Factories and small warehouses move pallets between floor stations and low racking all day. They want a truck that does this alone among walking people, and that a walking operator can take over by hand. The product is an autonomous pallet stacker. It is sold from a catalogue to operators without automation engineers of their own, so it must fit their present doors, pallets and chargers, and their own mechanics must be able to service it.

It works indoors on dry, level concrete, at 5 to 40 °C. The battery must be exchangeable without a crane. Between jobs the truck tops up at existing 24 V, 60 A floor stations. Their two sprung contacts stand 38 mm apart and rise up to 50 mm above the floor.

| Need | Target or limit |
|---|---|
| Payload | 1400 kg at 600 mm load centre |
| Pallet | Euro, 1200 x 800 mm, entered on its short side; two openings 227.5 wide and 100 high, beside a middle block of 145 |
| Highest shelf | 2.6 m |
| Lifting speed, full load | at least 0.12 m/s |
| Automatic travel, level | at least 1.5 m/s |
| Width, for doors | at most 1.0 m |
| Height when travelling | at most 2.6 m |
| Length, hand control stowed | at most 2.5 m |
| Mass, unladen | at most 1.5 t |
| Side slope, full load at full height, up to 100 mm off centre | 3.5% without tipping |
| Supply | 24 V, rated power 3 kW |
| Working time | 8 h shift |
| Force on the hand control | 250 N |
| Safety | ISO 3691-4; must see a lying test body 200 mm thick |
| Volume | 120 a year |

---

**Where the load's weight goes**

The load is 1400 kg, or 13.7 kN, centred 600 mm ahead of the fork heel. My first question is what stops the truck tipping forward. A counterbalanced truck would keep the floor under the forks free. Within 2.5 m its body can be 1.35 m long. With mast and forks at its front, its centre of mass lies about mid-body, 0.58 m behind a front axle that stands 0.1 m behind the heel. At the 1.5 t limit that gives 1500 x 0.58 = 870 kg·m, against 1400 x 0.7 = 980 from the load. It tips before any margin is added.

So two legs run under the forks. A Euro pallet is open to the floor on its short side, and legs and forks can share its openings. The load rollers pivot 750 ahead of the heel, which puts the load centre 150 inside the wheelbase of 1440. The forks are 180 wide and 560 over the pair, which leaves 20 outside and 27.5 inside each opening. Lowered, their tops stand at 88, under the pallet's 100.

Each leg is a solid bar of 120 x 60, as deep as the lowered fork can cover. The load puts 1400 x 1290/1440 = 1254 kg on the front rollers, or 6.15 kN a leg. At the toe of the leg tie, 802 behind the pivot, that is 4.9 kN·m on 72,000 mm³, or 68 MPa before the truck's own weight. With the load 100 off centre one leg takes up to 76% of it, and sees about 105 MPa. The tie stops one leg bending without the other, because a leaning leg moves a raised load sideways.

**Getting to the shelf and still through the door**

A single-stage mast is simpler. But its upper carriage rollers start at 480, and a lift to 2.6 m takes them to about 3.0 m, above the door. I use two stages. The inner mast rises 1450, and two leaf chains carry the carriage another 1450, so the fork tops reach 2988 from a closed mast of 1955.

The chains double the force. With estimated masses of 140 kg for the carriage and 145 kg for the inner mast, the cylinders need (2 x 1540 + 145) x 9.81 = 31.6 kN. Two plungers of 35 give 36.5 kN at 190 bar. One central plunger would put 15.1 kN x 208 mm = 3.1 kN·m into the head beam. Two behind the rails put in 15.1 x 127 = 1.9 kN·m, and leave the view between the rails free. Fully out, each plunger stands 1475 above its gland and buckles at about 70 kN, against 20.2 kN at the relief pressure of 210 bar. At 8 L/min the plungers rise at 69 mm/s and the forks at 138. That is 2.5 kW of oil power from a 3 kW pump.

The carriage rollers stand 370 apart, as far as the closed mast allows. The load acts 710 ahead of the chains, so each roller takes 13.73 x 710/370/2 = 13.2 kN, and about 14 with the carriage. I estimate 760 MPa of contact pressure on the rail. S355 begins to yield under its surface at about 1.8 x 355 = 640, so its treads would be rolled in; a rail of 450 MPa steel would stand it with the load centred. With the load 100 off centre, the rollers on its side, 282 from the middle, take up to (282 + 100)/564 = 68% of it. That is 19 kN each and 760 x √(19/14) = 885 MPa, which needs 885/1.8 = 492. The rails are therefore of a steel of at least 550 MPa, which stands 1.8 x 550 = 990. It costs more and is harder to weld, and the wear of the treads has to be tested early.

A fork folded from 6 mm sheet is light and fits over the leg. At the heel it would see 6.87 kN x 600 mm = 4.1 kN·m on 11,500 mm³, or about 360 MPa, which is its yield. Two ribs of 20 therefore run inside each fork, turn up round a radius of 35 and pass through slots in the carriage plates, where they are welded before and behind. I estimate 150 MPa there with the load centred. At 100 off centre one fork takes 76% of it, which makes about 230.

**Driving and steering**

Two driven wheels steered by speed difference would turn the truck about a point on their own axle. The load rollers can't swivel, and would be dragged sideways. One steered drive wheel lets the truck turn about a point on the rollers' line; a castor stands opposite.

Loaded, the truck weighs about 2.6 t and needs roughly 510 N at 2% rolling resistance. The drive gives 150 N·m on a radius of 115 mm, or 1.3 kN, and runs at 1.67 m/s. The brake's 12 N m through 24:1 make 2.5 kN at the tyre, under the estimated 2.8 kN of grip, so a power cut shouldn't lock the wheel; with the truck empty this has to be tested, and a wheel that locks would call for a weaker brake.

Turning the tyre on the spot takes about 2.8 kN x 30 mm = 84 N·m. A 300 W motor through 50:1 and a 6:1 gear pair gives 200. The gears run at 157.5 mm centres, which welding would disturb. The slewing bearing's seat and both pilot bores are therefore milled in one set-up in a plate of 20 that is bolted to the welded chassis over graded pads.

**Seeing, and stopping**

The navigation lidar needs a view over the closed mast, so two posts carry an electronics head with the lidar on a stool. The safety scanners' planes lie 136 high in front, 94 at the rear and 85 along the flanks, all under the 200 of the test body. The lowered carriage hides the front scanner. The truck therefore travels with the inner mast 100 up, which puts the forks 200 up, and only creeps otherwise. Creeping up to a pallet with the forks down, it can't yet see a person ahead. Beyond 30° of steering, where a flank leads, it runs at 0.3 m/s.

A stop shuts the lowering valve at once and brakes on a ramp with the steering live. The contactors and brake drop at standstill, or after 2 s.

By hand, a tiller commands the steering motor and has no mechanical link to the wheel. Pushed with 250 N at 785 mm it puts 196 N·m on its hinge. A bar 66 from the hinge takes this as 3.0 kN, so the gas spring is never a stop.

**Power, cables and battery**

A lead battery of 24 V and 250 Ah holds 6 kWh. Lifting it out from above would need a crane, so it rolls out to the left on five rollers. A switch keeps the truck still unless the lock bar is in. The charging pads lie 35 above the floor.

Power and signal trunks climb separate posts to sockets in the head. The carriage's cable runs over its own pulley on the inner mast, with keepers and a sprung clamp. The motor leads hang in a loop, because the drive turns ±90°. The hood's leads part at one plug.

**Making 120 a year**

At this number the structure suits plate cut by laser, sawn bar and MAG welding, without castings. Chassis and mast are mostly S355, the mast's rails 550 MPa steel; posts, head and sensor guards are folded S235. Shims and tapping after welding take up distortion at the mast, castor and portal. Most pins, the glands and the pulleys are turned. Hood, lid and side covers are vacuum-formed ABS. The tiller's shells need bosses and screw seats, so they are moulded in PA6-GF30, as is the turret cover; the rear scanner's pod is moulded in ABS. Motors, gearbox, pump unit, bearings, chain anchors, sensors and controllers are bought.

Chassis, masts and carriage are welded and painted first. Then come rollers, castor, drive and controllers; the outer mast and its cylinders; the inner mast with the carriage inside it, lowered from above, after which the front scanner is set; then tiller and portal. Hood, lid and battery go on last and come off first. For service the inner mast can stay in: with the portal off and the inner mast raised and propped, a cylinder is lifted over the chassis and leaves its open saddles backward.

**Check against the brief**

- Payload: to be tested. Lifting force and the rails' treads hold by these sums, and legs and forks stay under their yield, which is at least 335 MPa at their thicknesses. The fatigue of their welds, with the truck's own weight on the legs, has to be worked out before release; the treads' wear is part of the test.
- Pallet: met, with 12 mm of height to spare.
- Shelf: met, fork tops at 2988 mm hold the pallet's underside at 2888, above the 2600.
- Lifting speed: met, 0.138 m/s by pump flow against 0.12.
- Travel: met, 1.67 m/s against 1.5, with the forks at travel height and the steering within 30°.
- Width: met, 888 mm of 1000 over the stop buttons; to be measured again with the support wheels.
- Travelling height: met, 2306 mm of 2600 over the lidar.
- Length: met, 2205 mm of 2500 with the tiller up.
- Mass: about 1200 kg estimated; to be weighed.
- Side slope: missed. I estimate 4.6% with the load centred, but only 2.4% at 100 mm off centre. A full load must be picked centred to go to full height, and a tilt test must confirm both figures. Before release the truck needs a support wheel on each side of the mast, inside the 1.0 m width, which is locked down before the load goes up, rolls along as the truck creeps to a shelf, and lifts above the flank scanners' plane for travel. The scanners' fields must be checked with the wheels down, and the truck must stand the tilt test at 3.5% with the load off centre.
- Supply: 24 V is met, with a pump unit rated at 3 kW as the largest drive; the truck only creeps while it lifts. But the pump draws 160 A, or 3.8 kW, from the battery. The buyer must say whether the 3 kW limits that draw; if so, the truck needs a more efficient pump unit, since on 3 kW this one would lift a full load at only about 0.11 m/s.
- Shift: to be tested. Using 80% of the battery allows 600 W on average over 8 h.
- Hand force: to be tested on the whole tiller, since only the force at its stop is worked out here.
- ISO 3691-4: the scan heights fit, but with the forks down the test body ahead is missed. The truck needs a safety sensor that looks out past the lowered forks, which isn't in the model yet; the whole safety function is to be tested.
- Battery exchange: met, with a roller table 155 mm high beside the truck.
- Floor charging: met by the layout, with pads 38 mm apart and 35 mm above the floor.
- 5 to 40 °C: to be tested.
- Volume: the processes suit 120 a year; not costed.
- Service and set-up by the operator's own people: not shown. Exchanging the wearing parts and teaching a route both have to be tried with them.

The front scanner sits only about 4.5 mm from the inner mast's lower cross member as that passes, so its bridge stands on slotted feet, which let it move 2 mm either way, and is set with the inner mast in place. The support wheels aren't in the model yet: their load, their lowering drive and their lock still have to be worked out.

design.py (build123d, millimetres) builds the pieces and their assembly, and ends with product, the parts list, where each made piece names the folder of its shop programs. Its other words: bodies: what moves as one, the first standing still; joins: how the copies of a body hold; joints: a tree, each at 0 in the pose drawn; stops: copies that meet at the end of a range; loops: pins that close a linkage; couples: gears, screws, belts and cables; rolls: how it runs on the floor; cables: drawn only; order: each copy with the way it comes from, and how far; show: about six seconds of the product at work; along: threaded on before the wire is fixed; bends: pressed aside as the other moves; carries: the load of its use; yearly: how many are made in a year; spec: the ratings, loads, sizes and flows of such a product; drives: what moves each axis; tools: tool points with their payload; unit: two parts of one bought reducer or screw. Part 1 of 6:

FILE: design.py
"""Autonomous pallet stacker, 1400 kg, with a two-stage mast and forks over support legs.

x runs across the truck, y from the fork heel toward the tiller, z up. Plates are sketched
in the truck's own coordinates, so that a hole has one set of sizes in all pieces that share it.
"""

import functools
import math

from build123d import *


SIDES = (-1, 1)
CUT, KEEP = Mode.SUBTRACT, Mode.INTERSECT
UP, DOWN, FORE, AFT, LEFT, RIGHT = (0, 0, 1), (0, 0, -1), (0, -1, 0), (0, 1, 0), (-1, 0, 0), (1, 0, 0)
PITCH = {3: 0.5, 4: 0.7, 5: 0.8, 6: 1, 8: 1.25, 10: 1.5, 12: 1.75, 13.16: 1.337, 16: 2, 16.66: 1.337}
CLEAR = {3: 3.4, 4: 4.5, 5: 5.5, 6: 6.6, 8: 9, 10: 11, 12: 13.5, 16: 17.5}
PORT, SENSOR_PORT = 16.66, 13.16  # hydraulic ports G3/8 and G1/4, ISO 228
CIRCLIPS = {20: (19, 1.2, 24.2), 25: (23.9, 1.2, 29.9), 35: (33, 1.5, 40.8)}  # DIN 471: groove, thickness, outside
E_CLIPS = {6: (12, 0.7), 9: (18.5, 1.1)}  # DIN 6799, by groove: outside, thickness
WELD_GAP, DRAFT, SEAT = 0.3, 1.5, 0.02  # bearing seats are N7, this much under size
SHUT_OFF = 3  # the lean of a moulding's open edges, where cavity and core shut on each other
WASHER_T, GROMMET_HOLE, WELD_NUT_HOLE = 1.6, 20, 7

# Chassis
HALF, SIDE_T, CLEARANCE = 400, 12, 35
INSIDE = HALF - SIDE_T
SIDE_Y, SIDE_TOP = (145, 582), 890
BATTERY_DOOR, SIDE_HOLES = (277, 503, 151, 828), [(190, 740), (185, 135), (490, 115)]
FRONT_Y, REAR_Y, WALL, WALL_TOP = 230, 525, 10, 822  # the bulkheads' outer faces
WALL_SLOT, WALL_SLOT_Z = (30, 10), 791
BATTERY = (381, 284, 496, 155, 782)  # half length, y and z of a tray of twelve 2 PzS cells, 212 x 627
BATTERY_Y = (BATTERY[1] + BATTERY[2]) / 2
BATTERY_POLES = [(280, 350), (225, 350)]
BED_X, BED_D = (-300, -150, 0, 150, 300), 40  # the rollers that the battery runs on
BED_FLOAT = 3  # an axle is screwed to the front bulkhead, and floats this much either way on a shoulder screw in the rear one
BED_Z, BED_HALF = BATTERY[3] - BED_D / 2, (REAR_Y - FRONT_Y - BED_FLOAT) / 2 - WALL
FLOOR_T, FLOOR_GAP = 8, 60  # the rollers go in through the gap between the floor's halves
RAKE, RAKE_L, TRAY_PLAY, TRAY_GUIDE_T, TRAY_GUIDE_Z = 7, 85, 2, 8, (157, 720)  # the battery's guides and their lead-in
LOCK_T, LOCK_Z = 6, (TRAY_GUIDE_Z[0] + TRAY_GUIDE_T, 185)
LOCK_SWITCH, LOCK_SWITCH_SCREWS = (LOCK_T + 3 - INSIDE, 420), (18, 32)  # sees the lock's tab, but not the side frame behind it; the truck stands still without the tab
CONTACT_SCREWS, CHARGE_HOLE = [(a * 46, BATTERY_Y + b * 45) for a in SIDES for b in SIDES], (20, 58)  # charge contacts
PLUG_X, PLUG_Z, PLUG_SIZE, PLUG_SCREWS = 20, 834, (120, 88, 44), (-30, 30)  # DIN 43589, on a tab of the rear bulkhead
HOOD_SOCKET, HOOD_SOCKET_SCREWS = (PLUG_X, 862), (-32, 32)
HORN, HORN_SCREWS = (170, 215), [(-14, 52), (14, 52)]
LEG_X, LEG_W, LEG_Z, LEG_END = 190, 120, (20, 80), -648.5  # as deep as the lowered forks can cover
LEG_TOP = LEG_Z[1]
FOOT_Z, FOOT_TOE = (LEG_Z[0] + 10, LEG_TOP - 10), 52  # mast feet and leg tie are welded clear of the legs' edges, and run out in toes
CHEEK_T = 12
BEAM_Y, BEAM_Z = 180, (570, 690)
LEDGE_W, LEDGE_H = 30, 60
HOSE_HOLE, WIRE_HOLE = (60, 123), (104, 101)
TEE_SCREWS = [(HOSE_HOLE[0], HOSE_HOLE[1] + s * 24) for s in SIDES]
SHIELD_T, SHIELD_SCREWS = 2, [(s * 270, z) for s in SIDES for z in (170, 545)]
SKIRT_X, SKIRT_Y, SKIRT_T, SKIRT_TOP, HUMP_TOP = 374, 905, 6, 263, 333
PLATE_Z, PLATE_T = 282, 15  # drive plate
PLATE_TOP = PLATE_Z + PLATE_T
GEAR_PAD_T, GEAR_PLATE_T, RECESS = 3, 20, 5  # the gear plate is bolted on over pads, which are picked to take up what the welding leaves
GEAR_PLATE_Z = PLATE_TOP + GEAR_PAD_T
GEAR_PLATE_TOP = GEAR_PLATE_Z + GEAR_PLATE_T
DUCT = (75, 585)
BUMPER_T, BUMPER_SCREWS = 8, [(166, 50), (166, 80), (552, 90)]
BUMPER_FRONT, BUMPER_Z, BUMPER_LUG = 110, (21, 118), (30, 10)  # a lug of this length and thickness backs the bumper's nose
GUARD_Y, GUARD_Z, FLANK_SCREWS, FLANK_HOLE_Z = 752, (32, 160), (62, 108), 134
FLANK_Z, FLANK_EYE = 85, 12  # the flank scanners' plane, and how far their axes stand off the guards

# Load rollers and castor
BOGIE_Y, BOGIE_HALF, BOGIE_ROCK = -750, 55, 5
ROLLER_D, ROLLER_W, AXLE_D = 85, 84, 20
LINK_IN, LINK_T = 46, 8
BOGIE_SHIM, AXLE_SHIM = 1, 0.5  # shims take up the leg's rolled width and the paint
AXLE_Z = ROLLER_D / 2
ROLLERS = [(s * LEG_X, BOGIE_Y + e * BOGIE_HALF, AXLE_Z) for s in SIDES for e in SIDES]
CASTOR, CASTOR_D, CASTOR_TRAIL, CASTOR_H = (255, 680), 125, 40, 170
CASTOR_SHIMS, CASTOR_PAD_T = 3, 12  # shims of 1 share the load between castor and drive wheel
CASTOR_SCREWS = [(a * 52.5, b * 40) for a in SIDES for b in SIDES]  # ISO 22883 plate, 105 x 80

# Drive and steering
DRIVE, WHEEL_D, WHEEL_W = (-190, 690), 230, 90
WHEEL_Z = WHEEL_D / 2
WHEEL_STUDS, WHEEL_PCD, WHEEL_WEB = 5, 80, (18, 30)
GEARBOX_TOP, LAY_X, HELICAL_RATIO, BEVEL_RATIO = 262, 75.5, 4.8, 5
MODULE, RING_TEETH, PINION_TEETH, BACKLASH, GEAR_W = 2.5, 108, 18, 0.2, 15
RING_Z, RING_BORE, RING_SPLIT, RING_D, RING_H = GEARBOX_TOP + GEAR_W, 170, 218, 262, 26
STEER_ANGLE, STEER_REACH = -30, MODULE * (RING_TEETH + PINION_TEETH) / 2
MOTOR_D, MOTOR_FOOT, MOTOR_TOP, BRAKE_H, ROTOR_SHAFT = 164, 24, 530, 50, 20
GEARMOTOR_H, PILOT_D = 220, 60  # steering motor and steering sensor are centred in the gear plate


def polar(radius, angles, centre=(0, 0)):
    return [(centre[0] + radius * math.cos(math.radians(a)), centre[1] + radius * math.sin(math.radians(a))) for a in angles]


STEERER = polar(STEER_REACH, [STEER_ANGLE], DRIVE)[0]
SENSOR_ANGLE, SENSOR_H = 210, 52
ANGLE_SENSOR, ANGLE_SENSOR_SCREWS = polar(STEER_REACH, [SENSOR_ANGLE], DRIVE)[0], polar(39, (SENSOR_ANGLE - 90, SENSOR_ANGLE + 90))
RING_INNER_BOLTS = polar(97, (55, 105, 155, -55, -105, -155))
RING_OUTER_BOLTS = polar(120, range(0, 360, 60))
GEAR_PLATE_BOLTS = polar(154, (0, 60, 135, 180, 245, 295), DRIVE)
MOTOR_BOLTS = polar(72, (70, 140, -70, -140))
BRAKE_BOLTS = polar(56, (0, 120, 240))
ENCODER_BOLTS = polar(33, (60, 240))
GEARMOTOR_BOLTS = polar(50, [STEER_ANGLE + 45 + 90 * k for k in range(4)])
WHEEL_NUTS = polar(WHEEL_PCD / 2, range(0, 360, 360 // WHEEL_STUDS))
MOTOR_STUDS = polar(73, (165, 180, 195))

# Mast
STROKE, MAST_TOP, TRAVEL = 1450, 1955, 100  # the truck travels with the mast this far up, so that the front scanner sees under forks and load
RAIL_D, RAIL_W, RAIL_T, RAIL_Y = 103, 44, 16, 104
OUTER_X, INNER_X, RAIL_FOOT = 360, 313, FOOT_Z[0]  # the backs of the channels, and their lower ends in the mast feet
RAIL_FRONT, RAIL_BACK, RAIL_ROOM = RAIL_Y - RAIL_D / 2, RAIL_Y + RAIL_D / 2, 5
SHOE_T = 20
SHOE_TOP = FOOT_Z[1] + SHOE_T
SHOE_BOLTS = [(274, 184), (372, 174)]
TIE_SHIMS = 3  # shims of 1 fill what the welding leaves between cross beam and lower tie
TIE_HALF, TIE_Y, TIE_W, TIE_H, TIE_Z = 285, 206, 30, 60, (BEAM_Z[1] + TIE_SHIMS, 1735)
TIE_FRONT = TIE_Y - TIE_W / 2
SADDLE_T, SADDLE_R, SADDLE_BACK = 80, 29, FRONT_Y - 1  # collars and gussets join the ties to the rails, and are open behind the cylinders
GUSSET_Z, COLLAR_Z = (z + (TIE_H - SADDLE_T) / 2 for z in TIE_Z)
STRAP_H, STRAP_T, BARREL_LINER_T = 30, 3, 4.5  # a strap holds each barrel in a rubber liner
TIE_BOLTS = (-265, -150, 150, 265)
STIFFENER, STIFFENER_Y, STIFFENER_Z = (40, 60, 4), 114, (122, 755)  # width, depth and wall of the tube
STIFFENER_X, STIFFENER_SCREWS = OUTER_X + STIFFENER[0] / 2, (220, 625)  # these screws and the doublers' close the threads for attachments
DOUBLER_Z, DOUBLER_T, DOUBLER_SCREW = 1750, 10, (RAIL_Y, 1855)
GUARD_HALF, GUARD_T, STRIP_X, STRIP_W, STRIP_T = 275, 6, 238, 25, 10  # two strips between the ties back the guard's edges
GUARD_SCREWS, STRIP_SCREWS = (-110, 110), range(810, 1700, 215)
GUARD_HOLES = [*[(x, z + TIE_H / 2) for x in GUARD_SCREWS for z in TIE_Z], *[(s * STRIP_X, z) for s in SIDES for z in STRIP_SCREWS]]
HEAD_BEAM = (365, 245, 295, 1910)  # half length, y, underside; it leaves 30 behind the lifting eye for a shackle
HEAD_RIB = (310, 40)  # half length and side of the square bar under it
HEAD_GUSSET = (275, 25, 1815)  # x, thickness and lower end
LUG_T, NOSE_Y, OVERRUN = 25, 140, 5  # the lug's nose stops the carriage this far past its stroke
LUG_Z = MAST_TOP - 10 - LUG_T
SILL_HALF, SILL_T, SILL_Z = 290, 15, (105, 230)  # the inner mast's lower cross member, whose feet come down on the shoes
HOME, HOME_SCREWS = (-60, 222), (-24, 24)  # the switch sees the sill up to the travel height
# The rollers stand as far apart as the closed mast allows: 14 kN each at rated load, 760 MPa on 25 of tread.
GUIDE_D, GUIDE_W, GUIDE_BORE, RACE_W, GUIDE_SEAT = RAIL_D - 2 * RAIL_T - 0.3, 27, 35, 18, 7
MAST_GUIDES, LIFT_GUIDES = (66, 480), (110, 480)
GUIDE_ROOM = OUTER_X - RAIL_T - INNER_X
SPIGOT_D, PAD_D, PAD_T, PAD_SCREW_L = 25, 26, 10, 16
PAD_SEAT = GUIDE_ROOM - 0.3 - PAD_T  # a screw through the stub pin sets the side play to 0.3, and a second one locks it
STOP_T, STOP_Z, STOP_HOLES = 15, RAIL_FOOT + 14, (-22, 22)
CHAIN_X, PULLEY_Z, PULLEY_W, CHAIN_D, PULLEY_TREAD = 208, 1902, 36, 16, 80  # five pitches of the chain, ISO 4347
PULLEY_R = (PULLEY_TREAD + CHAIN_D) / 2
PULLEY_Y = TIE_Y - PULLEY_R
PULLEY_SPACE, PULLEY_SHIM, PULLEY_CHEEK_T = 3, 0.5, 10  # shims take up what welding and paint leave
CHEEK_GAP = PULLEY_W + 2 * (PULLEY_SPACE + PULLEY_SHIM) + 0.4
KEEPER_D, KEEPER = 10, polar(PULLEY_R + 17, [155], (PULLEY_Y, PULLEY_Z))[0]
ANCHOR_Z, ANCHOR_T = 260, 25
TIE_TAKE_UP, CARRIAGE_TAKE_UP = 8, 44  # free thread above the anchors' lock nuts, which takes up the chain's wear
CORD_X, CORD_Z, CORD_R = -166, 1995, 35
CORD_Y = TIE_Y - CORD_R
CORD_KEEPERS, TENSIONER_SCREW = polar(CORD_R + 12, (10, 170), (CORD_Y, CORD_Z)), 22

# Lift cylinders
RAM_X, RAM_Y, BARREL_D, BARREL_WALL, PLUNGER_D = 335, 200, 50, 5, 35
SADDLE_SIDE, SADDLE_TIP = RAM_X + SADDLE_R, RAM_Y - 18
STRAP_SCREWS = [((SADDLE_SIDE, RAIL_BACK + 10), RIGHT), ((TIE_HALF + 10.5, SADDLE_BACK), AFT)]  # place on the collar, and the way that its face looks
PORT_Z, BARREL_Z = HOSE_HOLE[1], (150, 1823)
BARREL_END, HEAD_SOCKET = (49, 14), 10  # the barrel's end is trued to its bore, and centres the head
RAM_HEAD_D, RAM_HEAD_H, GLAND_THREAD, GLAND_PITCH, GLAND_IN, GLAND_OUT = 60, 52, 48, 1.5, 39, 20
GLAND_Z = BARREL_Z[1] - HEAD_SOCKET + RAM_HEAD_H
PISTON_H, PISTON_SEAT, PISTON_GAP, PISTON_SPIGOT = 36, 8, 3, 20
PLUNGER_LEAD, PLUNGER_THREADS = (2, 0.5), (36, 22)  # the lead-in is ground at 14 degrees, to less than the seals' lips
BALL_SEAT_H, BALL_R, BALL_CENTRE = 9.6, 22, 24.6  # spherical washer and seat, DIN 6319 for M16
PORT_FLAT, PORT_FLAT_W, PORT_SEAL_T, BLEED_Z = 20.5, 26, 2, 14
PISTON_TOP = GLAND_Z - GLAND_IN - STROKE
PLUNGER_Z = (PISTON_TOP + PISTON_GAP, LUG_Z - BALL_SEAT_H)

# Carriage and forks
APRON_HALF, APRON_Z, FRAME_HALF, FRAME_TOP, APRON_T, BACKING_T = 395, (20, 328), 322, 528, 20, 25
WINDOW_HALF, WINDOW_TOP, NOTCH_HALF, NOTCH_Z = 230, 485, 168, 250
PALLET_SENSOR_Z = 72
ARM_X, ARM_T = INNER_X - RAIL_T - GUIDE_ROOM, 20
FORK_L, FORK_W, FORK_Z, FORK_T, FORK_R, TIP_L, TIP_DROP = 1150, 180, (28, 88), 6, 14, 190, 18
FORK_WINDOW = (55, -835, -590)
TIP_SENSOR_Z = FORK_Z[0] + 11
RIB_L, RIB_T, RIB_TOP = 520, 20, FORK_Z[1] - FORK_T - FORK_R
TONGUE_HALF = FORK_W / 2 - FORK_T - RIB_T
HEEL_L, HEEL_SLANT, HEEL_R, HEEL_FRONT, HEEL_TOP, HEEL_HOLE_Z = 185, 40, 35, 8, 166, 177
HEEL_BACK = APRON_T + BACKING_T - 6  # ribs, gussets and tongue pass through apron and backing, and are welded before and behind
CONDUIT_D, CONDUIT_END = 8, 950  # lies in the fork's inner corner, on the rib
CONDUIT_X, CONDUIT_Z = LEG_X - FORK_W / 2 + FORK_T + FORK_R - math.sqrt(FORK_R * (FORK_R - CONDUIT_D)), RIB_TOP + CONDUIT_D / 2
LEAD_GROOVE, LEAD_Z = 6, 108  # the leads go on in a groove of the rib, and then in a slot of the backing

# Portal
CAP_W, CAP_H, FOOT_T, FOOT_IN = 35, 40, 8, 325
DECK = SIDE_TOP + CAP_H
PORTAL_BOLTS = [(378, 258), (378, 497)]
SHEET_T, SHEET_R = 3, 4
HEAD_Y, HEAD_Z, HEAD_BACK = 325, (1675, 2046), 512
POST_Z = (DECK + FOOT_T, HEAD_Z[0] - FOOT_T)
POST_FOOT_Y, POST_TOP_Y = (277, 479), (HEAD_Y, 467)
POST_EDGE = [(338, POST_Z[0]), (308, 1587), (205, 1645), (205, POST_Z[1])]
POST_LEAN = math.atan2(POST_TOP_Y[0] - POST_FOOT_Y[0], POST_Z[1] - POST_Z[0])
BACK_LEAN = math.atan2(POST_FOOT_Y[1] - POST_TOP_Y[1], POST_Z[1] - POST_Z[0])
HEAD_BOLTS = [(x, y) for x in (235, 290) for y in (385, 440)]
POST_DUCT = (352, 400)
LINER_T, LINER_IN, LINER_SCREWS, TAB, POST_PLUG = 2, 2, (1015, 1280, 1550), (20, 24, 4), (358, 642)
COVER_T, COVER_SEAM, COVER_Y, COVER_KNEE, COVER_CHIN = 2, 483, 590, 1935, 497
COVER_SLOPE = math.degrees(math.atan2(COVER_Y - COVER_CHIN, COVER_KNEE - HEAD_Z[0]))
COVER_EDGE = [(COVER_CHIN, HEAD_Z[0]), (COVER_Y, COVER_KNEE), (COVER_Y, HEAD_Z[1] + COVER_T), (COVER_SEAM, HEAD_Z[1] + COVER_T)]
COVER_TOP_SCREWS, COVER_SIDE_SCREW = [(s * 330, 498) for s in SIDES], (498, 1790)
SCREEN, SCREEN_SCREWS = (272, 190), [(a * 126, b * 70) for a in SIDES for b in SIDES]
STOP_BUTTON, BUTTON_HOLE = (385, 1495), 22.3  # IEC 60947-5-1
SIDE_LAMP, SIDE_LAMP_SCREWS = (392, 1250), (-42, 42)
SPOT_X, SPOT_Y, ANTENNA = 115, 420, (-256, 410)
LIDAR_Y, STOOL_HALF, STOOL_DEPTH, STOOL_H, STOOL_LEG = 400, 72, 128, 99, 14
STOOL_TOP = HEAD_Z[1] + STOOL_H
STOOL_SCREWS = [(a * (STOOL_HALF + 16), b * (STOOL_DEPTH - STOOL_LEG) / 2) for a in SIDES for b in SIDES]
LEVEL_SCREWS, LEVEL_GAP, LEVEL_T = [(-50, -45), (50, -45), (0, 50)], 15, 8
LIDAR_SCREWS = [(a * 30, b * 25) for a in SIDES for b in SIDES]
LIDAR_Z = STOOL_TOP + LEVEL_GAP + LEVEL_T
WIRE_SENSOR, WIRE_Y, MAST_GROMMET = (-352, 1575), 283, (-365, 1500)
REFERENCE, NOSE_HOLE = (84, 1470), 13  # the switch looks through the rail at the passing rollers

# Electrics: x and z of each unit's middle, its width, height, depth and terminals
PANEL_T, PANEL = 6, (-350, 116, 440, 815)
PANEL_SCREWS = [(x, z) for x in (-338, 104) for z in (545, 730)]
BAY_UNITS = {"Traction inverter": (-222, 640, 216, 130, 66, 6), "Steering controller": (-60, 640, 100, 130, 38, 4), "Pump controller": (54, 640, 120, 130, 55, 5), "Bay terminals": (-222, 490, 240, 50, 30, 16),
             "Main contactor": (-290, 774, 105, 44, 60, 3), "Second contactor": (-180, 774, 105, 44, 60, 3), "Main fuse": (-64, 774, 114, 44, 36, 6), "Charge contactor": (55, 774, 105, 44, 60, 3)}
RACK_Y, RACK_T, RACK_HALF, RACK_SCREWS = 342, 4, 370, [(x, 364) for x in (-170, 0, 170)]
HEAD_UNITS = {"Navigation computer": (-250, 1925, 200, 140, 60, 7), "Safety controller": (-30, 1935, 154, 100, 90, 8), "Ethernet switch": (130, 1925, 80, 120, 70, 4),
              "Converter": (280, 1930, 130, 100, 42, 2), "Head terminals": (220, 1790, 180, 50, 46, 9), "Safety relay": (-75, 1785, 70, 100, 90, 4), "Trunk sockets": (45, 1790, 132, 50, 46, 6)}
BOARD, BOARD_AT, BOARD_T, BOARD_GAP = (140, 90), (-210, 1775), 1.6, 10
BOARD_PLUGS = {"supply": (-46, 1), "bus": (-20, 1), "right lamp": (-46, -1), "spots": (-20, -1), "pallet": (20, -1), "left lamp": (46, -1)}  # along the edge, which edge
BOARD_HOLES = [(a * (BOARD[0] / 2 - 5), b * (BOARD[1] / 2 - 5)) for a in (-1, 0, 1) for b in SIDES]
PUMP, PUMP_Z, PUMP_BOLTS, PUMP_MOUNT, PRESSURE_X = (205, 610), 535, (-32, 32), 30, -28
PUMP_TIES = [(a * 47, b * 47) for a in SIDES for b in SIDES]
TANK_NECK = (96, 104, 30)  # inside, outside and height; a band clamps it on the valve block's spigot
TANK_RIB = (92, 11, 4)  # bore, depth below the neck's end and width of the rib that the band holds in the spigot's groove
SCANNER_BACK, SCANNER_BASE = [(a * 35, z) for a in SIDES for z in (25, 75)], [(a * 35, b * 30) for a in SIDES for b in SIDES]
SCANNER_Y, SCAN_DROP, FRONT_SCANNER_Z, POD_SCANNER_Z = 101, 111, 247, 205  # both hang head down, and scan at 136 and 94, under the 200 of ISO 3691-4
BRIDGE_HALF, BRIDGE_T, BRIDGE_Y, BRIDGE_SCREWS = 118, 4, (62, 112, 151), [(s * 136, y) for s in SIDES for y in (121, 143)]  # bridge and scanner stand midway between carriage and sill, which pass them
BRIDGE_SET = 2  # slots in the bridge's feet let it be set this far either way, with the inner mast in place
SHELF_T = 8
SHELF_TOP = LEG_TOP + SHELF_T

# Covers. The walls are what the sheet thins to.
HOOD_WALL, HOOD_FRONT, HOOD_TOP, HOOD_FALL = 3.1, 586, 946, 4
# across; y of brow, chest, waist and lip; z of cove, heel and toe of the shelf
HOOD_ROWS = [(0, 716, 760, 752, 892, 395, 348, 342), (70, 716, 762, 756, 892, 400, 348, 342), (140, 715, 768, 776, 892, 420, 355, 341), (220, 713, 772, 783, 890, 420, 362, 338),
             (300, 710, 772, 786, 878, 425, 368, 334), (348, 705, 768, 786, 860, 425, 372, 330), (372, 690, 752, 782, 826, 425, 372, 326), (388, 670, 732, 766, 800, 425, 372, 326)]
HOOD_NOTCH = [(50, 102), (0, 140)]  # behind the tiller's axis, across: the hood lifts off past the tiller
HOOD_SCREW, ISOLATOR = (345, 612), (-224, 625)
DASH, DASH_AT, DASH_TILT, DASH_T = [(170, -46, 34), (216, 46, 18)], (727, 832), 13, 2
DASH_SCREWS, DASH_UNIT, DASH_RIM = [(s * x, y) for s in SIDES for x, y in ((55, -32), (186, 32))], 125, (8, 6)
WING_WALL, WING_X, WING_R = 3.6, 394, 27
WING = [(586, 40), (820, 40), (820, 200), (786, 400), (752, 750), (692, 936), (586, 936)]
WING_SCREWS, WING_DIMPLE = [(662, 182), (672, 772)], 6
WHEEL_HATCH = 36  # behind the left wing, for the wheel nuts' socket
LID_WALL, LID_HALF, LID_Y, LID_TOP = 3, 309, (227, 579), 947
LID_HINGE, LID_HINGE_W, LID_HINGE_H, LID_OPEN = (271, 564, 934), 40, 16, 95  # torque hinges
BRACKET_H, BRACKET_W, BRACKET_T, BRACKET_REACH = 190, 30, 6, 23
LID_SLOPE = 12
LID_SCREWS = [(s * LID_HINGE[0] + e * 10, LID_HINGE[1] - 15) for s in SIDES for e in SIDES]
HINGE_SCREWS = [(e * 10, -36) for e in SIDES]
POD_BRACKET_T = 5
POD_HALF, POD_L, POD_Z, POD_WALL, POD_SCREWS = 100, 150, (35, 320), 3.5, [(s * 60, 45) for s in SIDES]
POD_SLOT_Y, POD_FLANK_WALL, POD_COVE = 38, 2.8, 2  # the scan slot's root, the side walls behind it, and the round in the inside corners

# Tiller. Sizes along the arm are taken from its hinge.
TILLER_Y, HINGE_Z, TILLER_DROP, TILLER_TURN = 835, 410, 85, 90
HOUSING_Z, HOUSING_D, HOUSING_SPIGOT = (235, 325), 80, 76
HOUSING_FLANGE, HOUSING_FLANGE_T, HOUSING_BOLTS = 112, 16, polar(48, (45, 135, 225, 315))
STEM_TOP, STEM_HEAD, STEM_BOLTS, BASE_T = 358, 60, [(a * 14, b * 18) for a in SIDES for b in SIDES], 8
STEM_BEARING = "6007"
LOOM_HOLE, COLLAR_HOLE_Z = 12, 335  # the tiller's cables pass through the collar, and aslant through the stem
LOOM_SLOPE, LOOM_SPOT = 34, (14, 30)  # the slanted hole falls at this angle from the middle of the stem's top; its spot face's diameter, and how far along it lies
LOOM_WAY = Vector(FORE).rotate(Axis.X, LOOM_SLOPE)
STEM_END, SENSOR_POSTS, SENSOR_POST_H = HOUSING_Z[0] - 14, [(s * 34.5, -8) for s in SIDES], 25
TURRET_COLLAR, STOP_ARC, STOP_LUG_W = (120, 4, STEM_TOP - 1.5), (47.5, 8), 16  # diameter, wall, top; inner radius, thickness
PIN_D, EYE_D, PIN_CLIP = 8, 12, 6  # the gas spring's pins, eyes and clips
CLEVIS_T, TILLER_CHEEK_T, BUSH_FLANGE = 8, 6, 2
TILLER_SHIM, CRANK_SHIM, EYE_SHIM = 1.5, 1, 0.5  # shims take up the tube's rolled width, the welding and the paint
STOP_BAR_D, STOP_BAR_R, STOP_BAR_ANGLE = 14, 66, 55  # a bar between the cheeks meets the clevis at both ends of the arm's swing
STOP_BAR = polar(STOP_BAR_R, [STOP_BAR_ANGLE])[0]
BUFFER_Y, BUFFER_D, BUFFER_H = 54, 16, 6  # the lowered bar squeezes it by 2 before it seats
ZONE_ANGLE, ZONE_R, ZONE_GAP, ZONE_L = -160, 37, 1.5, 22  # a switch looks at each cheek, which is notched for the arm's first and last 10 degrees
ZONE_SWITCH = polar(ZONE_R, [ZONE_ANGLE])[0]
TURRET_R = 66
TURRET_SCREWS = polar(TURRET_R, (-155, -25))
TUBE, TUBE_Y, TUBE_Z = (70, 50, 4, 10), 8, (75, 590)
CLEVIS_OUT = TUBE[0] / 2 - BUSH_FLANGE - TILLER_SHIM - 0.1
CLEVIS_IN = CLEVIS_OUT - CLEVIS_T
TUBE_SCREWS = (275, 400, 460, 530)
CRANK, GAS_EYE = (20, -20), (TUBE_Y - 3, 310)  # the gas spring's two pins
GAS_L = math.dist(CRANK, GAS_EYE)
GAS_STROKE = 50  # it runs on past the arm's lower stop, so that the stop bar seats first
SHELL_WALL, CROWN, HEAD_SIDE, KEYPAD_Z, BELLY_SCREW_Z, THROTTLE_D, THROTTLE_FLATS = 3, 39.5, 50, 735, 796, 25.8, 21
# height, half width, half depth, corner radius
ARM_CROWN, ARM_ROWS = 32.5, [(70, 47, 34, 12), (150, 46, 32, 13), (240, 42, 30, 13), (335, 41, 29, 13), (430, 40, 29, 13)]
HEAD_ROWS = [(430, 40, 29, 13), (495, 41, 29, 13), (560, 44, 31, 15), (625, 52, 37, 20), (690, 52, 41, 24), (750, HEAD_SIDE, 41, 24), (812, HEAD_SIDE, 41, 24)]
GRIP_Z, GRIP_D, GRIP_END, GRIP_SCREW = 785, 34, 76, (125, 785)
KEYPAD_HOLE = 12  # for the keypad's leads
GRIP_ROOT, BOSS_ROOT = 2, 1.5  # rounds where the handles leave the head, and at the feet of the screw bosses
GRIP_PATH = [(25, 615), (174, 684, 55), (190, GRIP_Z, 36)]


# ---------------------------------------------------------------- places and features

def aim(point, way, clock=None):
    return Location(Plane(point, x_dir=clock, z_dir=way))


def across(y):
    """For a plate sketched in x and z; its thickness runs from y toward the forks."""
    return Location(Plane.XZ.offset(-y))


def along(x):
    """For a plate sketched in y and z."""
    return Location(Plane.YZ.offset(x))


def both_along(x, thick, middle=0):
    return [along(middle - x - thick), along(middle + x)]


def both_level(z, thick):
    return [Pos(0, 0, z + thick) * Rot(0, 180, 0), Pos(0, 0, z)]


def outline(points):
    """A face through corners (u, v) or (u, v, radius)."""
    face = Face(Wire.make_polygon([p[:2] for p in points]))
    for u, v, *radius in points:
        if radius and radius[0]:
            face = face.fillet_2d(radius[0], [face.vertices().sort_by_distance((u, v, 0))[0]])
    return face if face.normal_at().Z > 0 else -face


def twofold(points):
    """One half of an outline, and its mirror image."""
    return [*points, *[(-p[0], *p[1:]) for p in reversed(points)]]


def strip(points, thick, radius=0):
    """The section of a bent sheet that lies to the left of these corners; a third number is that bend's outer radius."""
    path = [Vector(*p[:2]) for p in points]
    ways = [(b - a).normalized() for a, b in zip(path, path[1:])]
    near, far = [], []
    for p, given, before, after in zip(path, points, [ways[0], *ways], [*ways, ways[-1]]):
        q = p + Vector(0, 0, 1).cross(before + after) * (thick / (1 + before.dot(after)))
        outer, turn = given[2] if len(given) > 2 else radius + thick, before.cross(after).Z
        radii = (0, 0) if abs(turn) < 1e-9 else (outer, outer - thick) if turn > 0 else (outer - thick, outer)
        near.append((p.X, p.Y, radii[0]))
        far.append((q.X, q.Y, radii[1]))
    return outline(near + far[::-1])


def panel(u0, u1, v0, v1, radius=0, mode=Mode.ADD):
    add(outline([(u0, v0, radius), (u1, v0, radius), (u1, v1, radius), (u0, v1, radius)]), mode=mode)


def holes(points, d):
    with Locations(*points):
        Circle(d / 2, mode=CUT)


def block(x0, x1, y0, y1, z0, z1, mode=Mode.ADD):
    with Locations(((x0 + x1) / 2, (y0 + y1) / 2, (z0 + z1) / 2)):
        Box(abs(x1 - x0), abs(y1 - y0), abs(z1 - z0), mode=mode)


def rod(point, way, d, length, mode=Mode.ADD):
    with Locations(aim(point, way)):
        Cylinder(d / 2, length, align=(Align.CENTER, Align.CENTER, Align.MIN), mode=mode)


def bore(point, way, d, length):
    rod(point, way, d, length, CUT)


def prism(face, plane, start, end, mode=Mode.ADD):
    extrude(plane.offset(start) * face, end - start, plane.z_dir, mode=mode)


def turned(profile, at=Location(), mode=Mode.ADD):
    """Turns corners (diameter, z) or (diameter, z, radius) about z."""
    add(at * Solid.revolve(Plane.XZ * outline([(d / 2, *rest) for d, *rest in profile]), 360, Axis.Z), mode=mode)


def tapped(point, way, d, depth):
    """A blind thread, with the tap drill's further depth and point."""
    core, end = round(d - PITCH[d], 1), depth + 2 * PITCH[d]
    turned([(0, 0), (d, 0), (d, depth), (core, depth), (core, end), (0, end + 0.3 * core)], aim(point, way), CUT)


def sleeve(inside, outside, length, edge=0.3):
    with BuildPart() as part:
        turned([(inside, 0), (outside - 2 * edge, 0), (outside, edge), (outside, length - edge), (outside - 2 * edge, length), (inside, length)])
    return part.part


def grooved_pin(d, grip, groove, width, end=2.5, play=0.02):
    """A pin about its middle, with a ring groove on each side of the grip."""
    half = [(d - play, grip / 2), (groove, grip / 2), (groove, grip / 2 + width), (d - play, grip / 2 + width), (d - play, grip / 2 + width + end - 0.8), (d - play - 1.6, grip / 2 + width + end), (0, grip / 2 + width + end)]
    with BuildPart() as part:
        turned([*[(a, -z) for a, z in reversed(half)], *half])
    return part.part


def gear_face(teeth):
    """Involute teeth at 20 degrees, one of them on +x."""
    pitch = MODULE * teeth / 2
    base, root, tip = pitch * math.cos(math.radians(20)), pitch - 1.25 * MODULE, pitch + MODULE
    involute = lambda r: math.sqrt((r / base) ** 2 - 1) - math.acos(base / r) if r > base else 0
    half = lambda r: math.degrees((math.pi * MODULE / 2 - BACKLASH) / (2 * pitch) + involute(pitch) - involute(r))
    radii, edges = (max(root, base), pitch, tip), []
    for k in range(teeth):
        a = 360 * k / teeth
        up, down = ([polar(r, [a + s * half(r)])[0] for r in radii] for s in SIDES)
        feet = polar(root, (a - half(root), a + half(root), a + 360 / teeth - half(root)))
        edges += [Edge.make_three_point_arc(*up), Edge.make_line(up[2], down[2]), Edge.make_three_point_arc(*down[::-1]), Edge.make_line(*feet[1:])]
        if root < base:
            edges += [Edge.make_line(feet[0], up[0]), Edge.make_line(down[0], feet[1])]
    return Face(Wire(edges))


# ---------------------------------------------------------------- standard parts

CAP_HEADS = {3: 5.5, 4: 7, 5: 8.5, 6: 10, 8: 13, 10: 16, 12: 18}
BUTTON_HEADS = {4: (7.6, 2.2), 5: (9.5, 2.75), 6: (10.5, 3.3), 8: (14, 4.4)}
NUTS = {"ISO4032 M4": (4, 7, 3.2), "ISO4035 M8x1": (8, 13, 4), "ISO4032 M12": (12, 18, 10.8), "ISO4032 M16": (16, 24, 14.8), "ISO4035 M12x1": (12, 18, 6), "ISO4035 M16": (16, 24, 8), "ISO4035 M16x1.5": (16, 24, 8), "panel nut M22x1.5": (22, 27, 7)}
BEARINGS = {"6204": (20, 28.6, 47, 14), "6305": (25, 36.6, 62, 17), "6007": (35, 44, 62, 14)}


@functools.cache
def make_screw(name):
    kind, size = name.split()
    d, length = map(float, size.lstrip("M").split("x"))
    shank = [(0, -length), (0.8 * d, -length), (d, 0.1 * d - length), (d, 0)]
    with BuildPart() as part:
        if kind == "ISO4762":
            wide, high = CAP_HEADS[d], d
            turned([*shank, (wide, 0), (wide, 0.9 * d), (wide - 0.2 * d, d), (0, d)])
        elif kind == "ISO7380":
            wide, high = BUTTON_HEADS[d]
            turned([*shank, (wide, 0), (wide, 0.15 * high), (0.85 * wide, 0.5 * high), (0.5 * wide, 0.95 * high), (0.4 * wide, high), (0, high)])
        elif kind == "TAPPING":
            wide, high = 1.9 * d, 0.83 * d
            turned([(0, -length), (0.2 * d, -length), (d, 0.8 * d - length), (d, 0), (wide, 0), (wide, 0.55 * high), (0.65 * wide, high), (0, high)])
        else:
            high = 0
            turned([*shank, (0, 0)])
        with BuildSketch(Plane.XY.offset(high)):
            RegularPolygon(d * (0.4 if kind == "ISO4762" else 0.25), 6, major_radius=False)
        extrude(amount=-0.55 * (high or d), mode=CUT)
    return part.part


def make_nut(name):
    d, flats, high = NUTS[name]
    with BuildPart() as part:
        with BuildSketch():
            RegularPolygon(flats / 2, 6, major_radius=False)
        extrude(amount=high)
        turned([(d, 0), (flats, 0), (1.16 * flats, 0.05 * flats), (1.16 * flats, high - 0.05 * flats), (flats, high), (d, high)], mode=KEEP)
    return part.part


def make_weld_nut():
    """DIN 929 M5; its pilot stands in the sheet, and its projections have melted flat."""
    with BuildPart() as part:
        with BuildSketch():
            RegularPolygon(5, 6, major_radius=False)
        extrude(amount=4)
        rod((0, 0, 0), DOWN, WELD_NUT_HOLE - 0.04, 0.7)
        bore((0, 0, -0.7), UP, 5, 4.7)
    return part.part


def shoulder_screw(shoulder, length, thread, thread_length, head, high):
    """ISO 7379; its shoulder seats on z = 0."""
    with BuildPart() as part:
        turned([(0, -thread_length), (thread - 2, -thread_length), (thread, 1 - thread_length), (thread, 0), (shoulder, 0), (shoulder, length), (head, length), (head, length + high - 1), (head - 2, length + high), (0, length + high)])
        with BuildSketch(Plane.XY.offset(length + high)):
            RegularPolygon(shoulder / 4, 6, major_radius=False)
        extrude(amount=-0.55 * high, mode=CUT)
    return part.part


def make_inner_ring(number):
    inside, split, _, wide = BEARINGS[number]
    with BuildPart() as part:
        turned([(inside, 0), (split, 0), (split, wide), (inside, wide)])
    return part.part


def make_outer_ring(number):
    _, split, outside, wide = BEARINGS[number]
    return sleeve(split + 0.1, outside, wide)


def make_race(number):
    _, split, _, wide = BEARINGS[number]
    with BuildPart() as part:
        add(make_inner_ring(number))
        turned([(split - 1, 5), (split + 8, 5), (split + 8, wide - 5), (split - 1, wide - 5)])
    return part.part


def make_race_ring(number):
    _, split, _, wide = BEARINGS[number]
    with BuildPart() as part:
        add(make_outer_ring(number))
        bore((0, 0, 4.95), UP, split + 8.1, wide - 9.9)
    return part.part


def make_circlip(shaft):
    groove, thick, outside = CIRCLIPS[shaft]
    with BuildPart() as part:
        with BuildSketch():
            Circle(outside / 2)
            lugs = [(groove / 2 + 2.4, s * 3.4) for s in SIDES]
            with Locations(*lugs):
                Circle(2.6)
            holes(lugs, 2)
            Circle(groove / 2, mode=CUT)
            panel(0, outside, -1.2, 1.2, mode=CUT)
        extrude(amount=thick)
    return part.part


def make_e_clip(groove):
    outside, thick = E_CLIPS[groove]
    with BuildPart() as part:
        with BuildSketch():
            Circle(outside / 2)
            Circle(groove / 2, mode=CUT)
            panel(-0.42 * groove, 0.42 * groove, 0, outside, mode=CUT)
        extrude(amount=thick)
    return part.part


def make_standoff():
    with BuildPart() as part:
        with BuildSketch():
            RegularPolygon(2.75, 6, major_radius=False)
        extrude(amount=BOARD_GAP)
        rod((0, 0, 0), DOWN, 3, 5)
        bore((0, 0, BOARD_GAP), DOWN, 3, 7)
    return part.part


def make_grommet(wall=SHEET_T):
    """The wall's face is z = 0."""
    d = GROMMET_HOLE
    with BuildPart() as part:
        turned([(d - 5, -wall - 3), (d, -wall - 3), (d + 2.6, -wall), (d, -wall), (d, 0), (d + 5, 0), (d + 3, 3), (d - 5, 3)])
    return part.part


def make_blind_grommet():
    with BuildPart() as part:
        add(make_grommet())
        rod((0, 0, 0), UP, GROMMET_HOLE - 4, 2)
    return part.part


# ---------------------------------------------------------------- chassis

def make_side_frame():
    with BuildPart() as part:
        with BuildSketch():
            panel(*SIDE_Y, CLEARANCE, SIDE_TOP, 6)
            panel(*BATTERY_DOOR, 8, CUT)
            holes(BUMPER_SCREWS, 6)
            holes(SIDE_HOLES, 12)
        extrude(amount=SIDE_T)
    return part.part


def make_front_bulkhead():
    with BuildPart() as part:
        with BuildSketch():
            panel(-INSIDE, INSIDE, CLEARANCE, WALL_TOP)
            for x in (-LEG_X, LEG_X):
                panel(x - LEG_W / 2 - WELD_GAP, x + LEG_W / 2 + WELD_GAP, 0, LEG_TOP, mode=CUT)
            holes([HOSE_HOLE], 26)
            holes([WIRE_HOLE], GROMMET_HOLE)
            holes([*SHIELD_SCREWS, *TEE_SCREWS], 6)
            holes([(HOME[0], HOME[1] + z) for z in HOME_SCREWS], 4)
            holes([(x, BED_Z) for x in BED_X], CLEAR[8])
            with Locations((0, WALL_SLOT_Z)):
                SlotOverall(*WALL_SLOT, rotation=90)
        extrude(amount=WALL)
    return part.part


def make_rear_bulkhead():
    left, right, top = PLUG_X - PLUG_SIZE[0] / 2 - 5, PLUG_X + PLUG_SIZE[0] / 2 + 5, PLUG_Z + PLUG_SIZE[1] / 2
    with BuildPart() as part:
        with BuildSketch():
            add(outline([(-INSIDE, CLEARANCE), (INSIDE, CLEARANCE), (INSIDE, WALL_TOP), (right, WALL_TOP, 8), (right, top, 8), (left, top, 8), (left, WALL_TOP, 8), (-INSIDE, WALL_TOP)]))
            holes([HOSE_HOLE], 26)
            holes([WIRE_HOLE, CHARGE_HOLE], GROMMET_HOLE)
            holes([(PUMP[0] + x, PUMP_Z) for x in PUMP_BOLTS], CLEAR[10])
            holes([*PANEL_SCREWS, *[(PLUG_X + x, PLUG_Z) for x in PLUG_SCREWS], *[(HORN[0] + x, HORN[1] + z) for x, z in HORN_SCREWS]], 6)
            holes([(HOOD_SOCKET[0] + x, HOOD_SOCKET[1]) for x in HOOD_SOCKET_SCREWS], 4)
            holes([(x, BED_Z) for x in BED_X], 10.5)
        extrude(amount=WALL)
    return part.part


def make_battery_floor():
    with BuildPart() as part:
        with BuildSketch():
            panel(FLOOR_GAP / 2, INSIDE, FRONT_Y + WALL, REAR_Y - WALL)
            holes([(300, BATTERY_Y)], 40)  # drain
            holes([(x, y) for x, y in CONTACT_SCREWS if x > 0], 6)
            holes([(-LOCK_SWITCH[0] - x, LOCK_SWITCH[1]) for x in LOCK_SWITCH_SCREWS], 4)
        extrude(amount=FLOOR_T)
    return part.part


def tray_guide(wall, face, way):
    """Stands out from a bulkhead toward the battery, and falls back toward the door on the left."""
    edge = face + way * TRAY_PLAY
    with BuildPart() as part:
        with BuildSketch():
            add(outline([(-INSIDE, wall), (INSIDE, wall), (INSIDE, edge), (RAKE_L - INSIDE, edge, 200), (-INSIDE, edge + way * RAKE)]))
        extrude(amount=TRAY_GUIDE_T)
    return part.part


def make_front_guide():
    return tray_guide(FRONT_Y + WALL, BATTERY[1], -1)


def make_rear_guide():
    return tray_guide(REAR_Y - WALL, BATTERY[2], 1)


def make_battery_stop():
    with BuildPart() as part:
        with BuildSketch():
            panel(FRONT_Y + 2 * WALL, REAR_Y - WALL - 2, *LOCK_Z, 2)
        extrude(amount=LOCK_T)
    return part.part


def make_bed_axle():
    h, collar = BED_HALF, 125.1
    with BuildPart() as part:
        turned([(0, -h), (20, -h), (20, -collar), (15, -collar), (15, collar), (20, collar), (20, h), (0, h)])
        for s in SIDES:
            tapped((0, 0, s * h), (0, 0, -s), 8, 14)
    return part.part


def make_bed_bolt():
    return shoulder_screw(10, WALL + 2 * BED_FLOAT, 8, 13, 16, 7)


def make_bed_roller():
    with BuildPart() as part:
        turned([(15.1, -125), (BED_D, -125, 2), (BED_D, 125, 2), (15.1, 125)])
    return part.part


def make_leg():
    with BuildPart() as part:
        block(-LEG_W / 2, LEG_W / 2, LEG_END, REAR_Y - WALL, *LEG_Z)
    return part.part


def make_leg_cheek():
    with BuildPart() as part:
        with BuildSketch():
            add(outline([(-545, 28), (-545, 72), (BOGIE_Y - 36, 72, 24), (BOGIE_Y - 36, 17, 24), (-655, 17), (-640, 28)]))
            holes([(BOGIE_Y, AXLE_Z)], AXLE_D)
        extrude(amount=CHEEK_T)
    return part.part


def make_mast_foot():
    """Reaches from the leg to the side frame, round the rails' ends."""
    leg, inner, outer, back = LEG_X + LEG_W / 2, INNER_X - RAIL_W - RAIL_ROOM, OUTER_X + RAIL_ROOM, RAIL_BACK + RAIL_ROOM
    with BuildPart() as part:
        with BuildSketch():
            add(outline([(leg, FOOT_TOE), (leg + 3, FOOT_TOE), (inner, back, 6), (outer, back, 6), (outer, RAIL_FRONT, 4), (INSIDE, RAIL_FRONT, 4), (INSIDE, FRONT_Y), (leg, FRONT_Y)]))
            holes(SHOE_BOLTS, 12)
        extrude(amount=FOOT_Z[1] - FOOT_Z[0])
    return part.part


def make_leg_tie():
    """Keeps one leg from bending without the other, which is what lets a raised load lean."""
    half = LEG_X - LEG_W / 2
    with BuildPart() as part:
        with BuildSketch():
            add(outline(twofold([(half, FRONT_Y), (half, FOOT_TOE), (half - 3, FOOT_TOE), (half - 12, FOOT_TOE + 55, 45)])))
        extrude(amount=FOOT_Z[1] - FOOT_Z[0])
    return part.part


def make_cross_beam():
    with BuildPart() as part:
        block(4 - TIE_HALF, TIE_HALF - 4, BEAM_Y, FRONT_Y, *BEAM_Z)
        for x in TIE_BOLTS:
            tapped((x, TIE_Y, BEAM_Z[1]), DOWN, 12, 32)
    return part.part

def make_scanner_shelf():
    with BuildPart() as part:
        with BuildSketch():
            panel(-BRIDGE_HALF - 34, BRIDGE_HALF + 34, 60, FRONT_Y - 16, 5)
            holes(BRIDGE_SCREWS, 5)
        extrude(amount=SHELF_T)
    return part.part


def make_scanner_bridge():
    """Its legs stand behind the scanner's axis, out of the field."""
    (front, leg, back), high = BRIDGE_Y, FRONT_SCANNER_Z + BRIDGE_T - SHELF_TOP
    with BuildPart() as part:
        prism(strip(twofold([(BRIDGE_HALF + 30, BRIDGE_T), (BRIDGE_HALF, BRIDGE_T), (BRIDGE_HALF, high)]), BRIDGE_T, SHEET_R), Plane.XZ, -back, -front)
        prism(outline([(0, -1), (leg, -1), (leg, high - 50, 10), (front, high - 24), (0, high - 24)]), Plane.YZ, -HALF, HALF, CUT)
        with BuildSketch():
            with Locations(*BRIDGE_SCREWS):
                SlotOverall(CLEAR[5] + 2 * BRIDGE_SET, CLEAR[5], rotation=90)
        extrude(amount=BRIDGE_T, mode=CUT)
        for x, y in SCANNER_BASE:
            bore((x, SCANNER_Y + y, high), DOWN, CLEAR[5], BRIDGE_T)
    return part.part


def make_ledge():
    with BuildPart() as part:
        block(-LEDGE_W / 2, LEDGE_W / 2, FRONT_Y + WALL, REAR_Y - WALL, -LEDGE_H, 0)
        for x, y in PORTAL_BOLTS:
            tapped((x - INSIDE + LEDGE_W / 2, y, 0), DOWN, 10, 25)
    return part.part


def make_skirt():
    plan = twofold([(SKIRT_X, REAR_Y), (SKIRT_X, 872, 70), (250, SKIRT_Y, 200)])
    corner = Vector(SKIRT_X - 250, 872 - SKIRT_Y).normalized()
    with BuildPart() as blank:
        prism(outline(twofold([(HALF, CLEARANCE), (HALF, SKIRT_TOP), (175, SKIRT_TOP, 90), (98, HUMP_TOP, 25)])), Plane.XZ, -REAR_Y, -SKIRT_Y - 1)
        prism(outline([(REAR_Y, CLEARANCE), (745, CLEARANCE), (745, SKIRT_TOP), (700, 800, 20), (REAR_Y, 800)]), Plane.YZ, -HALF, HALF)  # ears behind the wings
    with BuildPart() as part:
        prism(strip(plan, SKIRT_T), Plane.XY, 0, SIDE_TOP)
        add(blank.part, mode=KEEP)
        for y, z in WING_SCREWS:
            bore((-HALF, y, z), RIGHT, 6, 2 * HALF)
        bore((-HALF, GUARD_Y, FLANK_HOLE_Z), RIGHT, 10, 2 * HALF)
        bore((-SKIRT_X, DRIVE[1] + 4, WHEEL_Z + WHEEL_PCD / 2), RIGHT, WHEEL_HATCH, SKIRT_T)
        for x, z in SCANNER_BACK:
            bore((x, SKIRT_Y, POD_SCANNER_Z - z), FORE, CLEAR[5], SKIRT_T)
        bore((0, SKIRT_Y, POD_SCANNER_Z + 25), FORE, GROMMET_HOLE, SKIRT_T)
        for s in SIDES:  # lashing holes
            bore((s * (250 + 50 * corner.X), SKIRT_Y + 50 * corner.Y, 100), (s * corner.Y, -corner.X, 0), 24, 2 * SKIRT_T)
    return part.part


def make_drive_plate():
    edge = SKIRT_X - SKIRT_T
    with BuildPart() as part:
        with BuildSketch():
            add(outline(twofold([(edge, REAR_Y), (edge, 745), (300, 835, 40), (90, 845, 30), (36, SKIRT_Y - SKIRT_T)])))
            holes([DRIVE], RING_D + 8)
            holes([STEERER, ANGLE_SENSOR], PILOT_D)
            holes(GEAR_PLATE_BOLTS, 12)
            holes([(0, TILLER_Y)], HOUSING_SPIGOT + 0.4)
            holes([(x, TILLER_Y + y) for x, y in HOUSING_BOLTS], 8)
            holes([DUCT], 70)
        extrude(amount=PLATE_T)
    return part.part


def make_gear_plate():
    """No weld touches it. The slewing bearing's seat and the two pilot bores are milled in one set-up, which fixes the gears' backlash."""
    left, front = SKIRT_T + 4 - SKIRT_X, REAR_Y + 6
    with BuildPart() as part:
        with BuildSketch():
            add(outline([(left, front, 30), (14, front, 20), (14, DRIVE[1], 60), (-94, 845, 30), (-292, 845, 40), (left, 750, 30)]))
            holes([DRIVE], RING_SPLIT - 6)
            holes([(DRIVE[0] + x, DRIVE[1] + y) for x, y in RING_OUTER_BOLTS], CLEAR[8])
            holes(GEAR_PLATE_BOLTS, CLEAR[12])
            holes([STEERER, ANGLE_SENSOR], PILOT_D)
            holes([(STEERER[0] + x, STEERER[1] + y) for x, y in GEARMOTOR_BOLTS], 6)
            holes([(ANGLE_SENSOR[0] + x, ANGLE_SENSOR[1] + y) for x, y in ANGLE_SENSOR_SCREWS], 5)
        extrude(amount=GEAR_PLATE_T)
        bore((*DRIVE, 0), UP, RING_D + 0.06, RECESS)
    return part.part


def make_castor_post():
    with BuildPart() as part:
        with BuildSketch():
            RectangleRounded(60, 60, 8)
            RectangleRounded(50, 50, 3, mode=CUT)
        extrude(amount=PLATE_Z - CASTOR_H - CASTOR_SHIMS - CASTOR_PAD_T)
    return part.part


def make_castor_pad():
    with BuildPart() as part:
        with BuildSketch():
            RectangleRounded(140, 115, 12)
            holes(CASTOR_SCREWS, 10)
            holes([(0, 0)], 16)  # vents the post
        extrude(amount=CASTOR_PAD_T)
    return part.part


def make_castor_shim():
    with BuildPart() as part:
        with BuildSketch():
            RectangleRounded(135, 110, 12)
            holes(CASTOR_SCREWS, CLEAR[10])
        extrude(amount=1)
    return part.part


def angle_bracket(reach, high, wide, thick, radius):
    """One flange lies under z = 0 and points to +x; the other hangs from it, its back on x = 0."""
    with BuildPart() as part:
        prism(strip([(reach, 0), (0, 0), (0, -high)], thick, radius), Plane.XZ, -wide / 2, wide / 2)
    return part.part


def make_cover_bracket():
    with BuildPart() as part:
        add(angle_bracket(BRACKET_REACH + 22, BRACKET_H, BRACKET_W, BRACKET_T, BRACKET_T))
        bore((BRACKET_REACH, 0, 0), DOWN, 6, BRACKET_T)
    return part.part


def make_hinge_bracket():
    back = REAR_Y - WALL - BRACKET_T
    with BuildPart() as part:
        add(angle_bracket(LID_HINGE[1] + 4 - back, 128, LID_HINGE_W, BRACKET_T, BRACKET_T))
        for x, y in HINGE_SCREWS:
            bore((LID_HINGE[1] + y - back, x, 0), DOWN, 5, BRACKET_T)
    return part.part


def make_battery_lock():
    """Lies on the guides behind the door's jambs, with a tab before its switch; it is tilted by its finger hole to come out."""
    (low, top), (y0, y1, sill, _) = LOCK_Z, BATTERY_DOOR
    front, back = FRONT_Y + WALL + 2, REAR_Y - WALL - 2
    with BuildPart() as part:
        with BuildSketch():
            add(outline([(front, low, 2), (y0 + 3, low), (y0 + 6, sill - 4, 4), (y1 - 6, sill - 4, 4), (y1 - 3, low), (back, low, 2), (back, top, 2), (front, top, 2)]))
            panel(LOCK_SWITCH[1] - 18, LOCK_SWITCH[1] + 18, LEG_TOP + FLOOR_T + 4, low, 4)
            holes([(y0 + 40, low + 2)], 20)
        extrude(amount=LOCK_T)
    return part.part


def make_lock_switch():
    """It looks toward -x from x = 0."""
    with BuildPart() as part:
        block(0, 40, -13, 13, 0, 22)
        fillet(part.edges().filter_by(Axis.X).group_by(Axis.Z)[-1], 2)
        for x in LOCK_SWITCH_SCREWS:
            bore((x, 0, 0), UP, CLEAR[4], 22)
    return part.part


def make_shield():
    with BuildPart() as part:
        with BuildSketch():
            panel(-TIE_HALF, TIE_HALF, LEG_TOP + 3, BEAM_Z[0] - 8, 5)
            for s in SIDES:
                panel(s * 235, s * HALF, 0, SHOE_TOP + 20, mode=CUT)
            holes([HOSE_HOLE], 26)
            holes([WIRE_HOLE], GROMMET_HOLE)
            holes([*SHIELD_SCREWS, *TEE_SCREWS], CLEAR[6])
            holes([(HOME[0], HOME[1] + z) for z in HOME_SCREWS], CLEAR[4])
            holes([(x, BED_Z) for x in BED_X[1:-1]], 18)
        extrude(amount=SHIELD_T)
    return part.part


def make_bumper():
    low, high = BUMPER_Z
    with BuildPart() as part:
        with BuildSketch():
            add(outline([(BUMPER_FRONT, low, 4), (180, low, 4), (180, 36), (GUARD_Y + 38, 36, 4), (GUARD_Y + 38, 150, 6), (GUARD_Y - 38, 150, 6), (GUARD_Y - 38, 100), (150, 100), (150, high, 4), (BUMPER_FRONT, high, 4)]))
            panel(296, 594, 48, 78, 8, CUT)
            holes(BUMPER_SCREWS, CLEAR[6])
            holes([(GUARD_Y, z) for z in FLANK_SCREWS], 4)
            holes([(GUARD_Y, FLANK_HOLE_Z)], 10)
        extrude(amount=BUMPER_T)
    return part.part
